We need a short air cylinder for people who build jigs and small assembly machines. They clamp, press and lift small parts where a normal cylinder won't fit. Air drives it both ways. At the usual 0.6 MPa it should push 200 N and pull 150 N anywhere in its travel, starts included. The jigs are laid out for 20 mm of travel, and up to 1 mm more is fine. It has to fit a space 50 mm square and 55 mm long with the rod in, and weigh under 150 g. Expect loads up to 0.8 kg at 0.4 m/s, and 10 N sideways on the rod end when it's out.

Some brackets take four M6 screws into either end of the cylinder, others M4 socket screws right through it with their heads sunk. Both use a 28 mm square and leave a 20 mm hole round the rod. Both air fittings are M5 and must sit on one side. The load screws into the rod with an M5 thread at least 10 mm deep, while an 8 mm spanner holds the rod. The controller must know when the rod is in or out, and users want to shift those points without taking anything apart. Supply goes up to 0.7 MPa, and we test at 1 MPa. With no load it should start at 0.15 MPa. Air is filtered but dry, nobody will oil it, and shops run from 0 to 60 °C. Size and pressure must be readable on it.

We'd make about 30,000 a year at a middle price. We're a precision machining shop, so a few small, simple tools are fine but no big ones. Two people assemble at a bench with hand tools and a small press.

---

**Which bore gives the force and still misses the screws**

The push sets the bore. A 20 mm bore gives 314 mm² × 0.6 = 188 N, short of 200 N before any friction. A 32 mm bore has force to spare but hits the mounting screws. Their centres lie 19.8 mm from the axis, and an 8.2 mm counterbore for an M4 head reaches in to 15.7 mm, inside a 16 mm bore radius. So the bore is 25 mm: 491 mm² × 0.6 = 295 N out. With a 10 mm rod, 412 mm² × 0.6 = 247 N back.

At 0.7 MPa the rod carries 344 N out and 289 N back. At the 1 MPa test the front cover sees 494 N (27 mm seat less the rod) and the rear cover 531 N (26 mm seat).

**Fitting 20 mm of travel into 55 mm**

The usual layout is a tube between two bolted end caps with the ports in the caps. The space between covers is 31 mm. A cap needs about 10 mm to give an M5 fitting its seat, so two caps and 9.5 mm of rod make 60.5 mm. That is too long.

Instead one body carries everything. Thin covers sit inside its bore and the ports enter through its side. The body is 41 mm long, and 50.5 mm with the rod in.

The body is extruded 6063-T6, 40 × 42 mm over the port rib. Its volume is roughly 32 cm³, so it weighs about 85 g; in steel it would be about 250 g and break the mass limit alone. Extrusion also gives the rib and switch slots without milling, for one die. The rib is needed: a port hole 7.5 mm deep started from the plain 20 mm face would break into the relieved front of the bore, at 13.05 mm radius. From the rib's top, at 22 mm, 1.45 mm of metal remains.

The mounting holes are counterbored 8.2 × 5.5 mm at each end and threaded M6 from there to 15 mm deep, with a 5 mm core that lets an M4 screw through. They leave a thin wall, 0.95 mm between a counterbore and the slot beside the rib, and less at the chamfered ends.

**Holding the covers**

The front must open for assembly and service, so a bought DIN 472 circlip for a 27 mm bore holds that cover. The land ahead of its groove is 1.4 mm, shorter than the standard's, to save length. At test pressure its shear stress is 494 / (π × 28.4 × 1.4) = 4 MPa.

A second circlip at the rear would add about 2 mm and another groove. Staking the body's rim over the cover takes only 0.6 mm behind it and needs a ring punch in the small press. The lip is 1.0 mm thick where it leaves the seat, so 531 / (π × 26 × 1.0) = 6.5 MPa in shear. The price is that the rear cover does not come out again.

Both covers are turned from 6061-T6 bar and anodised, each with an O-ring. The front cover's guide, outside and grooves are cut in one chucking, which keeps the rod in line with the bore.

**Starting from a dead stop at each end**

A piston flat against a cover gives the air little area to push on. A TPU bumper in each piston face therefore stands 0.6 mm proud and has four channels across it. Its pads cover 86 mm², which leaves (491 − 86) × 0.6 = 243 N to start outward and (412 − 86) × 0.6 = 196 N to start back.

A 1.5 mm drilling joins each port to the room at its end. Both open outside the piston seal's travel and inboard of the cover O-rings. At 0.4 m/s the air in a drilling moves at 0.4 × 491 / 1.77 = 111 m/s, well below the speed of sound.

The front drilling opens into a relief of 26.1 mm diameter. The piston seal, about 26.0 mm across once on the piston, passes it unsqueezed at assembly and so is not cut by the hole's edge.

Air cushions would stop heavier loads more softly, but they need needle valves and length. At 0.8 kg and 0.4 m/s the load brings only ½ × 0.8 × 0.4² = 0.064 J, so the moulded bumpers should do.

**Guiding the rod in a cover this thin**

The front cover guides the rod directly over 4.3 mm, behind the seal where the grease stays. A split acetal ring at the rear of the piston is the second support. With the rod out the two are 10.8 mm apart and the tip is 33.6 mm ahead of the guide. So 10 N at the tip puts 10 × 44.4 / 10.8 = 41 N on the guide, or 41 / (10 × 4.3) = 1.0 MPa. Hard anodised aluminium against greased chrome should take that without a bush.

The rod is C45, turned, ground and hard chromed to 10 mm. The M5 thread is 11.5 mm deep. The 8 mm flats are 6 mm long, because an ordinary spanner of that size is about 5 mm thick. On 3 mm flats it would stand 2 mm past the rod's tip and get in the load's way. The 3 mm of rod this takes adds about 3 N to the side load on the guide. The flats end 1.5 mm ahead of the cover when the rod is home, so in use they never reach the seal.

**Sensing a rod that turns**

The rod turns freely, so a flag on it would not stay in front of a fixed switch. A ring magnet in the piston works at any angle and through the aluminium wall. It costs 2.7 mm of length with its land. Switches, sold separately, slide along the body's slots, which lets the user shift the sensing points.

**One piston, three grooves**

The piston is 6061-T6, turned in one piece, 9.75 mm long. From the rear it carries the wear ring, the seal and the magnet, with 0.8 mm lands. The rod's shoulder seats on its front, and an M4 screw with thread lock clamps it from behind. At 2.5 N m the screw pulls about 2.5 / (0.2 × 0.004) = 3.1 kN, far above the 289 N return pull and still above the blow, estimated below at 1.3 kN, that stops the load at the end of the out stroke. An O-ring seals the joint.

**Bought parts and assembly**

Circlip, screw, washers, magnet, wear ring and all seals are bought. The special tools are the extrusion die, a bumper mould, the ring punch, a steel-rule die for the polyester label and the sleeve of step 4.

1. Grease the bore, push in the rear cover with its O-ring, and stake the rim.
2. Fit seal, rings, magnet and bumpers to the piston, then screw it to the rod.
3. Push the rod set in from the front.
4. Slide the front cover, with its seals, over a sleeve on the rod's flats and fit the circlip.
5. Cycle, leak test and label, then pack with the instruction sheet.

About 0.3 ml of lithium grease stays in for life.

**Check against the brief**

- Push 200 N, pull 150 N: to be tested. The worst points are the starts, 243 N and 196 N before friction, so friction must stay under 43 N.
- Start at 0.15 MPa: to be tested. The weaker start has 326 × 0.15 = 49 N available.
- Travel 20 mm, +1: 20.0 mm nominal, 20.1 mm with the front cover against its circlip, plus the bumpers' give. Whether that covers the tolerances at low pressure is to be tested.
- Space: met for the bare cylinder, 40 × 42 × 50.5 mm. The air fittings need room of their own above the rib, where the 50 mm space leaves 8 mm. Whether they must fit inside it is an open question to the buyer.
- Mass: met, about 130 g against 150 g (body 85, rod 20, covers 10, piston 7, the rest 8).
- 0.8 kg at 0.4 m/s: to be tested. I estimate that even 1 kg at 0.5 m/s uses 0.5 of the bumper's 0.6 mm and gives a 1.3 kN blow, which puts 16 MPa on the staked lip.
- 10 N sideways: to be tested. The guide's mean pressure is low at full travel, 1.0 MPa, but it is short, so its edges and wear need a life test.
- Brackets, M5 ports on one side and rod thread: met. The boss is 17 mm in the 20 mm hole, the screws lie on a 28 mm square, a 4 mm high M4 head sinks into 5.5 mm, and the rod's thread is 11.5 mm deep against 10 mm.
- Spanner: met. The flats are 6 mm long, and an ordinary 8 mm spanner is about 5 mm thick.
- Sensing: to be tested. I expect about 6 mT in a side slot.
- 1 MPa test: to be tested. The shear at the cover joints is low, 4 and 6.5 MPa, but the staking needs a burst test.
- Dry air, 0 to 60 °C: greased, with seals chosen for −20 to 70 °C. Life is to be tested.
- Marking: to be tested. The text must still be legible when printed on a 27 × 5.4 mm label.
- Tools and bench work: to be tested. Five small tools are enough, but the small press has yet to prove that it can stake the lip.
- 30,000 a year at a middle price: not costed. The parts have to be priced, and the five steps timed for two people, before release.

The weak spots are my trades for length. The short guide means larger side loads need an outside guide, and the rear O-ring cannot be changed. Nothing locks the rod if the air fails. A lifted part can then drop as far as the travel lets it, so the instruction sheet packed with each cylinder must warn of this and have the part propped before anyone reaches under it. That sheet is still to be written.

design.py (build123d, millimetres) builds the pieces and their assembly, and ends with product, the parts list, where each made piece names the folder of its shop programs. Its other words: bodies: what moves as one, the first standing still; joins: how the copies of a body hold; joints: a tree, each at 0 in the pose drawn; holds_by: the pair that keeps a setting, or hand, or load; flexible: thin and springy; stops: copies that meet at the end of a range; order: each copy with the way it comes from, and how far; show: about six seconds of the product at work; stands: false if it is held, hung or bolted down; mounted: what a wall, door or bench holds; set: formed after fitting; yearly: how many are made in a year; spec: the ratings, loads, sizes and flows of such a product; fills: oil, gas, sand, potting or vacuum in a vessel, not drawn; tolerances: datums, sizes and fits that matter, by piece.

FILE: design.py
"""Compact double-acting air cylinder, 25 bore x 20 stroke, with a magnetic piston. All pieces but the label have the rod's axis as z."""
from math import cos, pi, radians, sin

from build123d import *


BORE, STROKE, LENGTH = 25, 20, 41
SHOP_BAR, RATED_BAR = 6, 7
NEWTONS_A_BAR = pi * BORE ** 2 / 40
EDGE, DEBURR = 0.3, 0.2
IN_LINE = 0.03  # position zone of the diameters that guide or seal
PITCH = {4: 0.7, 5: 0.8, 6: 1}  # ISO metric coarse

# Extruded section
HALF, CORNER, CORNER_R, DIE_R = 20, 2.9, 1.5, 0.4
SLOT_FLOOR, SLOT_END, LIP_END, LIP_T = 17.2, 10, 8.6, 1.3  # twin switch slots in three sides
FIN_TIP, FIN_ROOT = 2.2, 1.7
RIB_H, RIB_TOP_W, RIB_W, RIB_BEVEL = 22, 10, 12.2, 1.6
RIB_ROOT_W, RIB_ROOT_H = 8.4, 15.4
TOP_SLOT_W, TOP_SLOT_TILT, TOP_SLOT_WALL, TOP_LIP = 4.7, 18, 4.5, 9.6

# Mounting holes: M6 from both ends, or M4 socket screws right through
HOLE_SQUARE, CBORE_D = 28, 8.2
CBORE_DEPTH, MOUNT_M, MOUNT_CORE, MOUNT_DEPTH = 5.5, 6, 5, 15
MOUNTS = [(x * HOLE_SQUARE / 2, y * HOLE_SQUARE / 2) for x, y in ((1, 1), (-1, 1), (-1, -1), (1, -1))]

# Ports, M5 x 0.8
PORT_M, PORT_CORE, PORTS = 5, 4.2, (-9, -36)
PORT_THREAD, PORT_DEPTH = 6, 7.5
FEED_D, FEEDS = 1.5, (PORTS[0] + 1.3, PORTS[1] - 0.9)  # drillings into the rooms at each end of the piston's travel

# Bore; the front drilling opens into a relief, where the piston seal passes it unsqueezed
HONED_D = BORE + 0.03  # 25 H9 once anodised
RELIEF_D, RELIEF_Z, LEAD_IN_L = 26.1, -8.6, 1.3

# Front seat: circlip, groove diameter and groove width of DIN 472 27 x 1.2, behind a shorter land than the standard's
SEAT_D, MOUTH, CLIP_LAND, CLIP_GROOVE_D, CLIP_GROOVE_W = 27, 0.4, 1.4, 28.4, 1.3
CLIP_T, CLIP_BACK, CLIP_SHIFT, CLIP_LUG, CLIP_EYE = 1.2, 2.9, 0.7, 3.8, 2
CLIP_SPREAD, CLIP_TURN = 24, 95  # degrees from its gap to each eye, and of the gap about the rod
RAMP_D, RAMP_L = 27.8, 0.8  # leads the cover's O-ring out of the circlip's groove
FLANGE_T, END_PLAY = 3.75, 0.1  # the play lets the circlip seat; air then holds the cover against it
CLIP_GROOVE_Z = -CLIP_LAND - CLIP_GROOVE_W
CLIP_Z = -CLIP_LAND - CLIP_T
FLANGE_Z = CLIP_Z - END_PLAY
SHOULDER_Z = FLANGE_Z - FLANGE_T

# Front cover: the guide lies behind the rod seal, in the grease; the lip ahead of the wiper clears the rod
BOSS_D, BOSS_H, BOSS_EDGE, BOSS_BORE = 17, 2, 0.4, 10.6
GUIDE_D = 10.03  # 10.005 to 10.03 once anodised
COVER_PLAY, LAND = 0.08, 0.8
FRONT_RING, FRONT_ROOT_D, FRONT_GROOVE_W = (24.5, 1.5), 24.6, 1.85  # O-ring and its groove
GLAND_D, GLAND_W = 14, 3.15  # groove of the rod seal
ROD_SEAL_W, ROD_SEAL_BACK, LIP_GRIP, LIP_W, RING_PLAY = 2.8, 1.4, 0.2, 0.6, 0.1
FRONT_D = SEAT_D - COVER_PLAY
FRONT_RING_Z = SHOULDER_Z + LAND + FRONT_GROOVE_W / 2
GLAND_Z = BOSS_H - LAND

# Rear cover, under a lip that a ring punch stakes from the body
REAR_SEAT_D, REAR_SEAT_DEPTH, REAR_T = 26, 3.6, 3
REAR_RING, REAR_ROOT_D, REAR_GROOVE_W = (24, 1), 24.5, 1.4
STAKE_LIP, STAKE_D, STAKE_W, STAKE_R = 0.4, 28.6, 1, 0.2  # the punch's round-nosed wedge drives the metal inward
STAKE_LIP_H = REAR_SEAT_DEPTH - REAR_T + STAKE_LIP
REAR_D = REAR_SEAT_D - COVER_PLAY
REAR_Z = REAR_SEAT_DEPTH - LENGTH
REAR_RING_Z = -LAND - REAR_GROOVE_W / 2

# Bumpers, whose beads snap into both faces of the piston; channels let the air across them at the ends of the stroke
BUMPER_D, BUMPER_BORE, BUMPER_T, BEAD_D, BEAD_T = 15.4, 10.4, 1.8, 16.3, 0.7
CHANNELS, CHANNEL_W, CHANNEL_DEPTH = 4, 1.5, 0.9
POCKET_D, POCKET_DEPTH, UNDERCUT_D = 15.6, 1.2, 16.4

# Piston, with three grooves from its rear face: wear ring (furthest from the rod's guide), seal, magnet
PISTON_D, TAIL_D = 24.5, 23.5  # the smaller land lies under the rear drilling
WEAR_ROOT_D, WEAR_GROOVE_W, WEAR_T, WEAR_W, WEAR_GAP = 21.95, 2.15, 1.5, 2, 1
SEAL_ROOT_D, SEAL_GROOVE_W, SEAL_H, SEAL_W, SEAL_WAIST_R = 18, 2.5, 4, 2.2, 0.5
MAGNET_D, MAGNET_BORE, MAGNET_T, MAGNET_GAP = 24, 18, 2, 0.3
MAGNET_GROOVE_W = MAGNET_T - 0.1  # pinches the ring
HUB_BORE, HEAD_ROOM_D, HEAD_ROOM = 6, 9.5, 3.5
JOINT_RING, JOINT_D, JOINT_W = (6, 1), 7.5, 1.4
SCREW_M, SCREW_L, SCREW_CORE, SCREW_THREAD, SCREW_DEPTH = 4, 10, 3.3, 10, 12.5
HEAD_D, HEAD_H, HEAD_RIM, HEAD_FLAT_D, HEAD_R, KEY, KEY_DEPTH = 7.6, 2.2, 0.4, 3.2, 4.4, 2.5, 1.5
WASHER_D, WASHER_BORE, WASHER_T, SPRING_WASHER_T = 9, 4.3, 0.8, 0.5
WEAR_Z = LAND + WEAR_GROOVE_W / 2
SEAL_Z = WEAR_Z + LAND + (WEAR_GROOVE_W + SEAL_GROOVE_W) / 2
MAGNET_Z = SEAL_Z + LAND + (SEAL_GROOVE_W + MAGNET_GROOVE_W) / 2
PISTON_L = MAGNET_Z + MAGNET_GROOVE_W / 2 + LAND
PISTON_GROOVES = [(WEAR_ROOT_D, WEAR_Z, WEAR_GROOVE_W), (SEAL_ROOT_D, SEAL_Z, SEAL_GROOVE_W), (MAGNET_BORE, MAGNET_Z, MAGNET_GROOVE_W)]
ROD_SEAT_Z = PISTON_L - POCKET_DEPTH
HOME_Z = REAR_Z + BUMPER_T - POCKET_DEPTH

# Rod, with a female M5 x 0.8
ROD_D = 9.94  # 10 f8 once chromed
ROD_OUT, FLATS, FLATS_L, NOSE, NOSE_L, ROD_TURN = 9.5, 8, 6, 0.3, 1.4, 10  # an ordinary 8 mm spanner is about 5 thick
ROD_M, ROD_CORE = 5, 4.2
ROD_THREAD, ROD_DEPTH = 11.5, 14
SPIGOT_D, SPIGOT_L = HUB_BORE - 0.02, 4.8
ROD_L = ROD_OUT - (HOME_Z + ROD_SEAT_Z)

LABEL_L, LABEL_W, LABEL_T, LABEL_R, LABEL_AT = 27, 5.4, 0.1, 0.5, (-27.1, -13.5)


def profile_corners():
    """The extrusion's outline as (x, y, radius), with the port rib toward +y."""
    slot = [(FIN_TIP / 2, HALF), (FIN_ROOT / 2, SLOT_FLOOR), (SLOT_END, SLOT_FLOOR),
            (SLOT_END, HALF - LIP_T), (LIP_END, HALF - LIP_T), (LIP_END, HALF)]
    side = [(u, v, DIE_R) for u, v in slot] + [(HALF - CORNER, HALF, CORNER_R)]
    tilt = radians(TOP_SLOT_TILT)
    foot = (RIB_ROOT_W / 2 + TOP_SLOT_W * cos(tilt), RIB_ROOT_H - TOP_SLOT_W * sin(tilt))
    knee = (foot[0] + TOP_SLOT_WALL * sin(tilt), foot[1] + TOP_SLOT_WALL * cos(tilt))
    top = [(TOP_LIP, HALF), knee, foot, (RIB_ROOT_W / 2, RIB_ROOT_H), (RIB_W / 2, RIB_H - RIB_BEVEL), (RIB_TOP_W / 2, RIB_H)]
    right = ([(u, -v, r) for u, v, r in side] + [(v, -u, r) for u, v, r in reversed(side)] + [(v, u, r) for u, v, r in side]
             + [side[-1]] + [(x, y, DIE_R) for x, y in top])
    return right + [(-x, y, r) for x, y, r in reversed(right)]


def make_section():
    corners = profile_corners()
    with BuildSketch() as section:
        Polygon(*[(x, y) for x, y, _ in corners], align=None)
        for radius in (CORNER_R, DIE_R):
            fillet([section.vertices().sort_by_distance((x, y))[0] for x, y, r in corners if r == radius], radius)
    return section.sketch


def make_body(staked=True):
    """Front face at z = 0. Until it is staked, the rear seat has a lead-in in place of the lip."""
    with BuildPart() as body:
        extrude(make_section(), amount=-LENGTH)
        chamfer(body.faces().filter_by(Axis.Z).edges(), EDGE)
        with BuildSketch(Plane.XZ):
            seat, rear = SEAT_D / 2, REAR_SEAT_D / 2
            lip = [(rear - STAKE_LIP, -LENGTH), (rear - STAKE_LIP, REAR_Z - REAR_T)] if staked else [(rear + EDGE, -LENGTH)]
            Polygon((0, 0), (0, -LENGTH), *lip, (rear, STAKE_LIP_H - LENGTH), (rear, REAR_Z), (HONED_D / 2, REAR_Z),
                    (HONED_D / 2, RELIEF_Z - LEAD_IN_L), (RELIEF_D / 2, RELIEF_Z), (RELIEF_D / 2, SHOULDER_Z), (seat, SHOULDER_Z),
                    (seat, CLIP_GROOVE_Z - RAMP_L), (RAMP_D / 2, CLIP_GROOVE_Z), (CLIP_GROOVE_D / 2, CLIP_GROOVE_Z),
                    (CLIP_GROOVE_D / 2, -CLIP_LAND), (seat, -CLIP_LAND), (seat, -MOUTH), (seat + MOUTH, 0), align=None)
            if staked:
                with Locations((STAKE_D / 2, -LENGTH)):
                    Polygon((-STAKE_W, 0), (0, 0), (0, STAKE_LIP_H), align=None)
                fillet(vertices().sort_by_distance((STAKE_D / 2, STAKE_LIP_H - LENGTH))[0], STAKE_R)
        revolve(axis=Axis.Z, mode=Mode.SUBTRACT)
        with Locations(Plane.XY, Plane.YX.offset(LENGTH)), Locations(*MOUNTS):
            CounterSinkHole(CBORE_D / 2, CBORE_D / 2 + EDGE, CBORE_DEPTH, 90)
            Hole(MOUNT_M / 2, MOUNT_DEPTH)
            Hole(MOUNT_CORE / 2, LENGTH)
        with Locations(*[Plane((0, RIB_H, z), z_dir=(0, 1, 0)) for z in PORTS]):
            CounterSinkHole(PORT_M / 2, PORT_M / 2 + EDGE, PORT_THREAD, 90)
            Hole(PORT_CORE / 2, PORT_DEPTH)
        with Locations(*[Plane((0, RIB_H, z), z_dir=(0, 1, 0)) for z in FEEDS]):
            Hole(FEED_D / 2, RIB_H)
    return body.part


def make_front_cover():
    """Carries the rod's guide and seal; z = 0 is level with the body's front face."""
    with BuildPart() as cover:
        with BuildSketch(Plane.XY.offset(SHOULDER_Z)):
            Circle(FRONT_D / 2)
        extrude(amount=FLANGE_T)
        chamfer(cover.edges().filter_by(GeomType.CIRCLE), DEBURR)
        with BuildSketch(Plane.XY.offset(FLANGE_Z)):
            Circle(BOSS_D / 2)
        extrude(amount=BOSS_H - FLANGE_Z)
        chamfer(cover.edges().sort_by(Axis.Z)[-1], BOSS_EDGE)
        with Locations(Plane.XY.offset(BOSS_H)):
            Hole(BOSS_BORE / 2, LAND)
        with Locations(Plane.YX.offset(-SHOULDER_Z)):
            CounterSinkHole(GUIDE_D / 2, GUIDE_D / 2 + DEBURR, BOSS_H - SHOULDER_Z, 90)
        with BuildSketch(Plane.XZ):
            with Locations((FRONT_ROOT_D / 2, FRONT_RING_Z)):
                Rectangle(SEAT_D - FRONT_ROOT_D, FRONT_GROOVE_W, align=(Align.MIN, Align.CENTER))
            with Locations((0, GLAND_Z)):
                Rectangle(GLAND_D / 2, GLAND_W, align=(Align.MIN, Align.MAX))
        revolve(axis=Axis.Z, mode=Mode.SUBTRACT)
    return cover.part


def make_rear_cover():
    """Inner face at z = 0."""
    with BuildPart() as cover:
        with BuildSketch():
            Circle(REAR_D / 2)
        extrude(amount=-REAR_T)
        chamfer(cover.edges().sort_by(Axis.Z)[0], STAKE_LIP - COVER_PLAY / 2)
        chamfer(cover.edges().sort_by(Axis.Z)[-1], DEBURR)
        with BuildSketch(Plane.XZ), Locations((REAR_ROOT_D / 2, REAR_RING_Z)):
            Rectangle(REAR_SEAT_D - REAR_ROOT_D, REAR_GROOVE_W, align=(Align.MIN, Align.CENTER))
        revolve(axis=Axis.Z, mode=Mode.SUBTRACT)
    return cover.part


def make_rod():
    """Outer end at z = 0."""
    with BuildPart() as rod:
        with BuildSketch(Plane.XZ):
            r, spigot, end = ROD_D / 2, SPIGOT_D / 2, -ROD_L - SPIGOT_L
            Polygon((0, 0), (0, end), (spigot - EDGE, end), (spigot, end + 2 * EDGE), (spigot, -ROD_L), (r, -ROD_L),
                    (r, -NOSE_L), (r - NOSE, -EDGE), (r - NOSE - EDGE, 0), align=None)
        revolve(axis=Axis.Z)
        with BuildSketch(), GridLocations(0, FLATS + ROD_D, 1, 2):
            Rectangle(ROD_D, ROD_D)
        extrude(amount=-FLATS_L, mode=Mode.SUBTRACT)
        CounterSinkHole(ROD_M / 2, ROD_M / 2 + EDGE, ROD_THREAD, 90)
        Hole(ROD_CORE / 2, ROD_DEPTH)  # both core holes end flat, without the drill's point
        with Locations(Plane.YX.offset(-end)):
            CounterSinkHole(SCREW_M / 2, SCREW_M / 2 + DEBURR, SCREW_THREAD, 90)
            Hole(SCREW_CORE / 2, SCREW_DEPTH)
    return rod.part


def make_piston():
    """Rear face at z = 0; the rod's shoulder seats on the floor of the front pocket."""
    with BuildPart() as piston:
        with BuildSketch():
            Circle(TAIL_D / 2)
        extrude(amount=LAND)
        with BuildSketch(Plane.XY.offset(LAND)):
            Circle(PISTON_D / 2)
        extrude(amount=PISTON_L - LAND)
        rims = piston.edges().filter_by(GeomType.CIRCLE).sort_by(Axis.Z)
        chamfer([rims[0], rims[-1]], DEBURR)
        with Locations(Plane.XY.offset(PISTON_L), Plane.YX):
            CounterBoreHole(HUB_BORE / 2, POCKET_D / 2, POCKET_DEPTH)
        with Locations(Plane.XY.offset(ROD_SEAT_Z)):
            CounterSinkHole(JOINT_D / 2, JOINT_D / 2 + DEBURR, JOINT_W, 90)
        with Locations(Plane.YX):
            Hole(HEAD_ROOM_D / 2, HEAD_ROOM)
        with BuildSketch(Plane.XZ):
            for root, z, width in PISTON_GROOVES:
                with Locations((root / 2, z)):
                    Rectangle(BORE - root, width, align=(Align.MIN, Align.CENTER))
            with Locations((0, POCKET_DEPTH - BEAD_T), (0, ROD_SEAT_Z)):
                Rectangle(UNDERCUT_D / 2, BEAD_T, align=Align.MIN)
        revolve(axis=Axis.Z, mode=Mode.SUBTRACT)
    return piston.part


def make_flat_ring(outer_d, inner_d, thickness, gap=0):
    with BuildPart() as ring:
        with BuildSketch():
            Circle(outer_d / 2)
            Circle(inner_d / 2, mode=Mode.SUBTRACT)
            if gap:
                Rectangle(outer_d, gap, align=(Align.MIN, Align.CENTER), mode=Mode.SUBTRACT)
        extrude(amount=thickness)
    return ring.part


def make_bumper():
    """Stands on its bead, at z = 0."""
    with BuildPart() as bumper:
        with BuildSketch():
            Circle(BEAD_D / 2)
        extrude(amount=BEAD_T)
        chamfer(bumper.edges().sort_by(Axis.Z)[0], (BEAD_D - BUMPER_D) / 2)
        with BuildSketch():
            Circle(BUMPER_D / 2)
        extrude(amount=BUMPER_T)
        Hole(BUMPER_BORE / 2)
        with BuildSketch(Plane.XY.offset(BUMPER_T)), PolarLocations(BUMPER_D / 2, CHANNELS):
            Rectangle(BUMPER_D / 2, CHANNEL_W)
        extrude(amount=-CHANNEL_DEPTH, mode=Mode.SUBTRACT)
    return bumper.part


def make_label():
    with BuildPart() as label:
        with BuildSketch():
            RectangleRounded(LABEL_L, LABEL_W, LABEL_R)
        extrude(amount=LABEL_T)
    return label.part


def make_circlip():
    """DIN 472 27 x 1.2 as it lies in its groove, the gap toward +x."""
    r = CLIP_GROOVE_D / 2
    eye_r = SEAT_D / 2 - CLIP_LUG / 2 + EDGE
    with BuildPart() as clip:
        with BuildSketch():
            Circle(r)
            with Locations((CLIP_SHIFT, 0)):
                Circle(r - CLIP_BACK + CLIP_SHIFT, mode=Mode.SUBTRACT)
            x, y = 2 * r * cos(radians(CLIP_SPREAD)), 2 * r * sin(radians(CLIP_SPREAD))
            Polygon((0, 0), (x, -y), (x, y), align=None, mode=Mode.SUBTRACT)
            with PolarLocations(eye_r, 2, -CLIP_SPREAD, 2 * CLIP_SPREAD, endpoint=True):
                Circle(CLIP_LUG / 2)
                Circle(CLIP_EYE / 2, mode=Mode.SUBTRACT)
        extrude(amount=CLIP_T)
    return clip.part


def make_o_ring(bore, cord):
    with BuildPart() as ring:
        Torus((bore + cord) / 2, cord / 2)
    return ring.part


def make_piston_seal():
    """Symmetric seal 25 x 18, at its free size: two beads on a springy waist."""
    with BuildPart() as seal:
        with BuildSketch(Plane.XZ), Locations(((BORE + SEAL_ROOT_D) / 4, 0)):
            SlotOverall(SEAL_H, SEAL_W)
            with GridLocations(0, SEAL_W, 1, 2):
                Circle(SEAL_WAIST_R, mode=Mode.SUBTRACT)
        revolve(axis=Axis.Z)
    return seal.part


def make_rod_seal():
    """Seal 10 x 14 x 2.8, at its free size: its back and wiper at z = 0, its pressure lips toward -z."""
    # The lips' exact section is the supplier's
    with BuildPart() as seal:
        with BuildSketch(Plane.XZ):
            inner, outer = ROD_D / 2 - LIP_GRIP, GLAND_D / 2 + LIP_GRIP
            Polygon((GLAND_D / 2 - RING_PLAY, 0), (inner, 0), (ROD_D / 2 + LIP_GRIP, -ROD_SEAL_BACK / 2), (inner, EDGE - ROD_SEAL_W),
                    (inner + LIP_W, -ROD_SEAL_W), ((inner + outer) / 2, -ROD_SEAL_BACK), (outer - LIP_W, -ROD_SEAL_W),
                    (outer, EDGE - ROD_SEAL_W), align=None)
        revolve(axis=Axis.Z)
    return seal.part


def make_screw():
    """ISO 7380 M4 x 10."""
    with BuildPart() as screw:
        with BuildSketch(Plane.XZ):
            with BuildLine():
                crown, rim = (HEAD_FLAT_D / 2, HEAD_H), (HEAD_D / 2, HEAD_RIM)
                Polyline(crown, (0, HEAD_H), (0, -SCREW_L), (SCREW_M / 2, -SCREW_L), (SCREW_M / 2, 0), (HEAD_D / 2, 0), rim)
                RadiusArc(crown, rim, HEAD_R)
            make_face()
        revolve(axis=Axis.Z)
        with BuildSketch(screw.faces().sort_by(Axis.Z)[-1]):
            RegularPolygon(KEY / 2, 6, major_radius=False)
        extrude(amount=-KEY_DEPTH, mode=Mode.SUBTRACT)
    return screw.part


def on_axis(x, turn=0):
    """A place on the cylinder's axis, x ahead of the body's front face."""
    return Location((x, 0, HALF), (0, 90, 90 + turn))


def thread(d, start, end):
    return {"male": False, "d": d, "pitch": PITCH[d], "from": start, "to": end}


def fit(d, z, size, ra=0.8, **more):
    return {"at": [d / 2, 0, z], "size": size, "ra": ra, **more}


def level(d, z, within=0.05):
    return {"at": [d / 2, 0, z], "place": within}


FRONT, REAR, ABOVE = [1, 0, 0], [-1, 0, 0], [0, 0, 1]
SCREW = "Piston screw, thread lock"  # tightened to 2.5 N m

product = {
    "name": "Compact double-acting air cylinder 25 x 20",
    "yearly": 30000,
    "pieces": {
        # The bore is hard anodised and the outside clear anodised
        "Body": {"folder": "body", "material": "aluminium 6063-T6", "finish": "aluminium", "set": True,
                 "threads": [thread(PORT_M, [0, RIB_H, z], [0, RIB_H - PORT_THREAD, z]) for z in PORTS]
                 + [thread(MOUNT_M, [x, y, -a], [x, y, -b]) for x, y in MOUNTS
                    for a, b in ((CBORE_DEPTH, MOUNT_DEPTH), (LENGTH - CBORE_DEPTH, LENGTH - MOUNT_DEPTH))]},
        "Front cover": {"folder": "front_cover", "material": "aluminium 6061-T6", "finish": "#8a8884 anodised aluminium"},
        "Rear cover": {"folder": "rear_cover", "material": "aluminium 6061-T6", "finish": "aluminium"},
        "Piston rod": {"folder": "rod", "material": "steel C45", "finish": "chrome",
                       "threads": [thread(ROD_M, [0, 0, 0], [0, 0, -ROD_THREAD]),
                                   thread(SCREW_M, [0, 0, -ROD_L - SPIGOT_L], [0, 0, SCREW_THREAD - ROD_L - SPIGOT_L])]},
        "Piston": {"folder": "piston", "material": "aluminium 6061-T6", "finish": "aluminium"},
        "Bumper": {"folder": "bumper", "material": "TPU", "finish": "black rubber"},  # 90 Shore A
        "Label": {"folder": "label", "material": "PET", "finish": "#d0d2d6 plastic"},
        "Circlip": {"bought": "internal circlip DIN 472 27 x 1.2", "material": "spring steel", "finish": "#75695c steel", "flexible": True},
        "Piston seal": {"bought": "pneumatic piston seal 25 x 18, groove 2.5, NBR 80", "material": "rubber NBR", "finish": "black rubber"},
        "Rod seal": {"bought": "rod seal with wiper 10 x 14 x 2.8, NBR", "material": "rubber NBR", "finish": "black rubber"},
        "Wear ring": {"bought": "split piston wear ring 25 x 22 x 2", "material": "acetal (POM)", "finish": "white plastic", "flexible": True},
        "Magnet ring": {"bought": "split rubber ring magnet 24 x 18 x 2, NdFeB powder in NBR, axial", "material": "rubber NBR",
                        "finish": "dark grey plastic", "grams": 2},
        "Front O-ring": {"bought": "ORING %gx%g" % FRONT_RING, "material": "rubber NBR"},
        "Rear O-ring": {"bought": "ORING %gx%g" % REAR_RING, "material": "rubber NBR"},
        "Joint O-ring": {"bought": "ORING %gx%g" % JOINT_RING, "material": "rubber NBR"},
        SCREW: {"bought": f"ISO7380 M{SCREW_M}x{SCREW_L}"},
        "Washer": {"bought": f"ISO7089 M{SCREW_M}"},
        "Spring washer": {"bought": f"DIN137 M{SCREW_M}"},  # pressed flat by the screw
    },
    "bodies": {
        "barrel": ["Body-1"],
        "rod": ["Piston rod-1", "Piston-1", "Magnet ring-1", "Wear ring-1", "Piston seal-1", "Bumper-1", "Bumper-2",
                "Joint O-ring-1", "Washer-1", "Spring washer-1", SCREW + "-1"],
    },
    # The circlip is closed with pliers and springs into its groove
    "joins": [["Body-1", "Rear cover-1", "stake"], ["Circlip-1", "Body-1", "snap"], ["Label-1", "Body-1", "glue"],
              ["Bumper-1", "Piston-1", "snap"], ["Bumper-2", "Piston-1", "snap"]],
    # The rod turns all round. At 6 bar the cover's end play and the bumpers' give add about 0.4 to the stroke
    "joints": [{"name": "stroke", "type": "turn-slide", "on": "barrel", "moves": "rod", "at": [0, 0, HALF], "axis": FRONT,
                "range": [0, STROKE], "holds_by": "load"}],
    "stops": [{"joint": "stroke.slide", "at": 0, "between": ["Bumper-2", "Rear cover-1"]},
              {"joint": "stroke.slide", "at": STROKE, "between": ["Bumper-1", "Front cover-1"]}],
    # Greased for life: a film on the bore, the guide, the wear ring and every seal
    "fills": [{"in": "Body-1", "of": "lithium grease NLGI 2", "litres": 0.0003}],
    # Outside seals are stretched and split rings sprung into their grooves; the rod seal is folded in and passes the flats on a sleeve
    "order": [
        {"put": ["Body-1"]},
        {"group": "rear end", "steps": [
            {"put": ["Rear cover-1"]},
            {"put": ["Rear O-ring-1"], "from": FRONT, "travel": 6}]},
        {"put": ["@rear end"], "from": REAR, "travel": 12},
        {"group": "rod", "steps": [
            {"put": ["Piston-1"]},
            {"put": ["Piston seal-1"], "from": REAR, "travel": 10},
            {"put": ["Wear ring-1", "Bumper-2"], "from": REAR, "travel": 6},
            {"put": ["Magnet ring-1", "Bumper-1", "Joint O-ring-1"], "from": FRONT, "travel": 6},
            {"put": ["Piston rod-1"], "from": FRONT, "travel": 12},
            *[{"put": [name], "from": REAR, "travel": 16} for name in ("Washer-1", "Spring washer-1", SCREW + "-1")]]},
        {"put": ["@rod"], "from": FRONT, "travel": 45},
        {"group": "front end", "steps": [
            {"put": ["Front cover-1"]},
            {"put": ["Rod seal-1"], "from": FRONT, "travel": 8},
            {"put": ["Front O-ring-1"], "from": REAR, "travel": 6}]},
        {"put": ["@front end"], "from": FRONT, "travel": 20},
        {"put": ["Circlip-1"], "from": FRONT, "travel": 14},
        {"put": ["Label-1"], "from": ABOVE, "travel": 6},
    ],
    "show": [{"move": {"stroke.slide": to}, "seconds": 1.5} for to in (STROKE, 0, STROKE, 0)],
    "stands": False,
    "mounted": ["Body-1"],
    # These bands hold on the sizes as drawn, before coating
    "tolerances": {
        "Body": {"general": "ISO 2768-mK", "datums": [[0, RIB_H - 2, 0], [HONED_D / 2, 0, -LENGTH / 2]],
                 "features": [fit(HONED_D, -LENGTH / 2, "H8", 0.2), fit(RELIEF_D, FEEDS[0], "H9", 1.6),
                              fit(SEAT_D, FRONT_RING_Z, "H8", position=IN_LINE), fit(REAR_SEAT_D, REAR_Z + REAR_RING_Z, "H8"),
                              fit(CLIP_GROOVE_D, CLIP_Z + CLIP_T / 2, "H12", 3.2), level(RAMP_D, -CLIP_LAND, 0.03),
                              level(RELIEF_D + EDGE, SHOULDER_Z, 0.03), level(HONED_D + EDGE, REAR_Z), level(STAKE_D + 1, -LENGTH)]},
        "Front cover": {"general": "ISO 2768-fH", "datums": [[BOSS_D / 2, 0, SHOULDER_Z], [FRONT_D / 2, 0, SHOULDER_Z + LAND / 2]],
                        "features": [fit(FRONT_D, SHOULDER_Z + LAND / 2, "h7"), fit(FRONT_D, FLANGE_Z - LAND / 2, "h7"),
                                     fit(FRONT_ROOT_D, FRONT_RING_Z, "h8", position=IN_LINE),
                                     fit(GUIDE_D, FRONT_RING_Z, "H8", 0.4, position=IN_LINE),
                                     fit(GLAND_D, GLAND_Z - GLAND_W / 2, "H9", position=IN_LINE), level(BORE, FLANGE_Z, 0.03)]},
        "Rear cover": {"general": "ISO 2768-fH", "datums": [[0, 0, 0], [REAR_D / 2, 0, -LAND / 2]],
                       "features": [fit(REAR_D, -LAND / 2, "h7"), fit(REAR_D, STAKE_LIP + DEBURR - REAR_T, "h7"),
                                    fit(REAR_ROOT_D, REAR_RING_Z, "h8", position=IN_LINE)]},
        "Piston": {"general": "ISO 2768-fH", "datums": [[ROD_D / 2, 0, ROD_SEAT_Z], [HUB_BORE / 2, 0, SEAL_Z]],
                   "features": [fit(HUB_BORE, SEAL_Z, "H7"), fit(JOINT_D, ROD_SEAT_Z - JOINT_W / 2, "H9", position=IN_LINE),
                                fit(WEAR_ROOT_D, WEAR_Z, "h8", 1.6, position=IN_LINE), fit(SEAL_ROOT_D, SEAL_Z, "h9", position=IN_LINE),
                                fit(MAGNET_BORE, MAGNET_Z, "h11", 3.2), level(BUMPER_BORE, POCKET_DEPTH), level(HEAD_D, HEAD_ROOM)]},
        "Piston rod": {"general": "ISO 2768-mK", "datums": [[ROD_D / 2 - EDGE, 0, -ROD_L], [ROD_D / 2, 0, -ROD_L / 2]],
                       "features": [fit(ROD_D, -ROD_L / 2, "h7", 0.2), fit(SPIGOT_D, -ROD_L - SPIGOT_L / 2, "h7", position=IN_LINE)]},
    },
    "spec": {
        "size": [LENGTH + ROD_OUT, 2 * HALF, HALF + RIB_H],
        "grams": 130,
        "celsius": [-20, 70],
        "mates": [["Body-1", "M5"], ["Body-1", "M6"], ["Body-1", f"holes {HOLE_SQUARE}"], ["Piston rod-1", "M5"]],
        # Air drives the rod directly: rated is the ideal push at 6 bar, newtons the 70% of it that a moving load may take
        "work": [{"drive": "stroke.slide", "by": "fluid", "out": "stroke.slide", "travel": STROKE,
                  "newtons": round(0.7 * SHOP_BAR * NEWTONS_A_BAR), "rated": round(SHOP_BAR * NEWTONS_A_BAR)}],
        "loads": [{"in": "Body-1", "bar": 1.5 * RATED_BAR}, {"joint": "stroke.slide", "newtons": round(RATED_BAR * NEWTONS_A_BAR)}],
        # Each port fills and vents its own closed room through the same drilling
        "flows": [{"of": "air", "bar": RATED_BAR, "in": [port, 0, HALF + RIB_H - 1], "out": [room, 0, HALF - BORE / 2 + FEED_D], "bore": FEED_D}
                  for port, room in zip(PORTS, (SHOULDER_Z - EDGE, REAR_Z + EDGE))],
    },
}

if __name__ == "__main__":
    bumper = make_bumper()
    washer_z = HOME_Z + HEAD_ROOM - WASHER_T
    assembly = Compound(children=[
        on_axis(0) * make_body(),  # Body-1
        on_axis(0) * make_front_cover(),  # Front cover-1
        on_axis(FRONT_RING_Z) * make_o_ring(FRONT_ROOT_D, FRONT_RING[1]),  # Front O-ring-1
        on_axis(GLAND_Z) * make_rod_seal(),  # Rod seal-1
        on_axis(CLIP_Z, CLIP_TURN) * make_circlip(),  # Circlip-1
        on_axis(REAR_Z) * make_rear_cover(),  # Rear cover-1
        on_axis(REAR_Z + REAR_RING_Z) * make_o_ring(REAR_ROOT_D, REAR_RING[1]),  # Rear O-ring-1
        on_axis(ROD_OUT, ROD_TURN) * make_rod(),  # Piston rod-1
        on_axis(HOME_Z) * make_piston(),  # Piston-1
        on_axis(HOME_Z + SEAL_Z) * make_piston_seal(),  # Piston seal-1
        on_axis(HOME_Z + MAGNET_Z - MAGNET_T / 2) * make_flat_ring(MAGNET_D, MAGNET_BORE, MAGNET_T, MAGNET_GAP),  # Magnet ring-1
        on_axis(HOME_Z + WEAR_Z - WEAR_W / 2) * make_flat_ring(WEAR_ROOT_D + 2 * WEAR_T, WEAR_ROOT_D, WEAR_W, WEAR_GAP),  # Wear ring-1
        on_axis(HOME_Z + ROD_SEAT_Z) * bumper,  # Bumper-1
        on_axis(HOME_Z + POCKET_DEPTH) * Rot(180, 0, 0) * bumper,  # Bumper-2
        on_axis(HOME_Z + ROD_SEAT_Z - JOINT_W / 2) * make_o_ring(*JOINT_RING),  # Joint O-ring-1
        on_axis(washer_z) * make_flat_ring(WASHER_D, WASHER_BORE, WASHER_T),  # Washer-1
        on_axis(washer_z - SPRING_WASHER_T) * make_flat_ring(WASHER_D, WASHER_BORE, SPRING_WASHER_T),  # Spring washer-1
        on_axis(washer_z - SPRING_WASHER_T) * Rot(180, 0, 0) * make_screw(),  # Piston screw, thread lock-1
        Location((*LABEL_AT, 2 * HALF)) * make_label(),  # Label-1
    ])
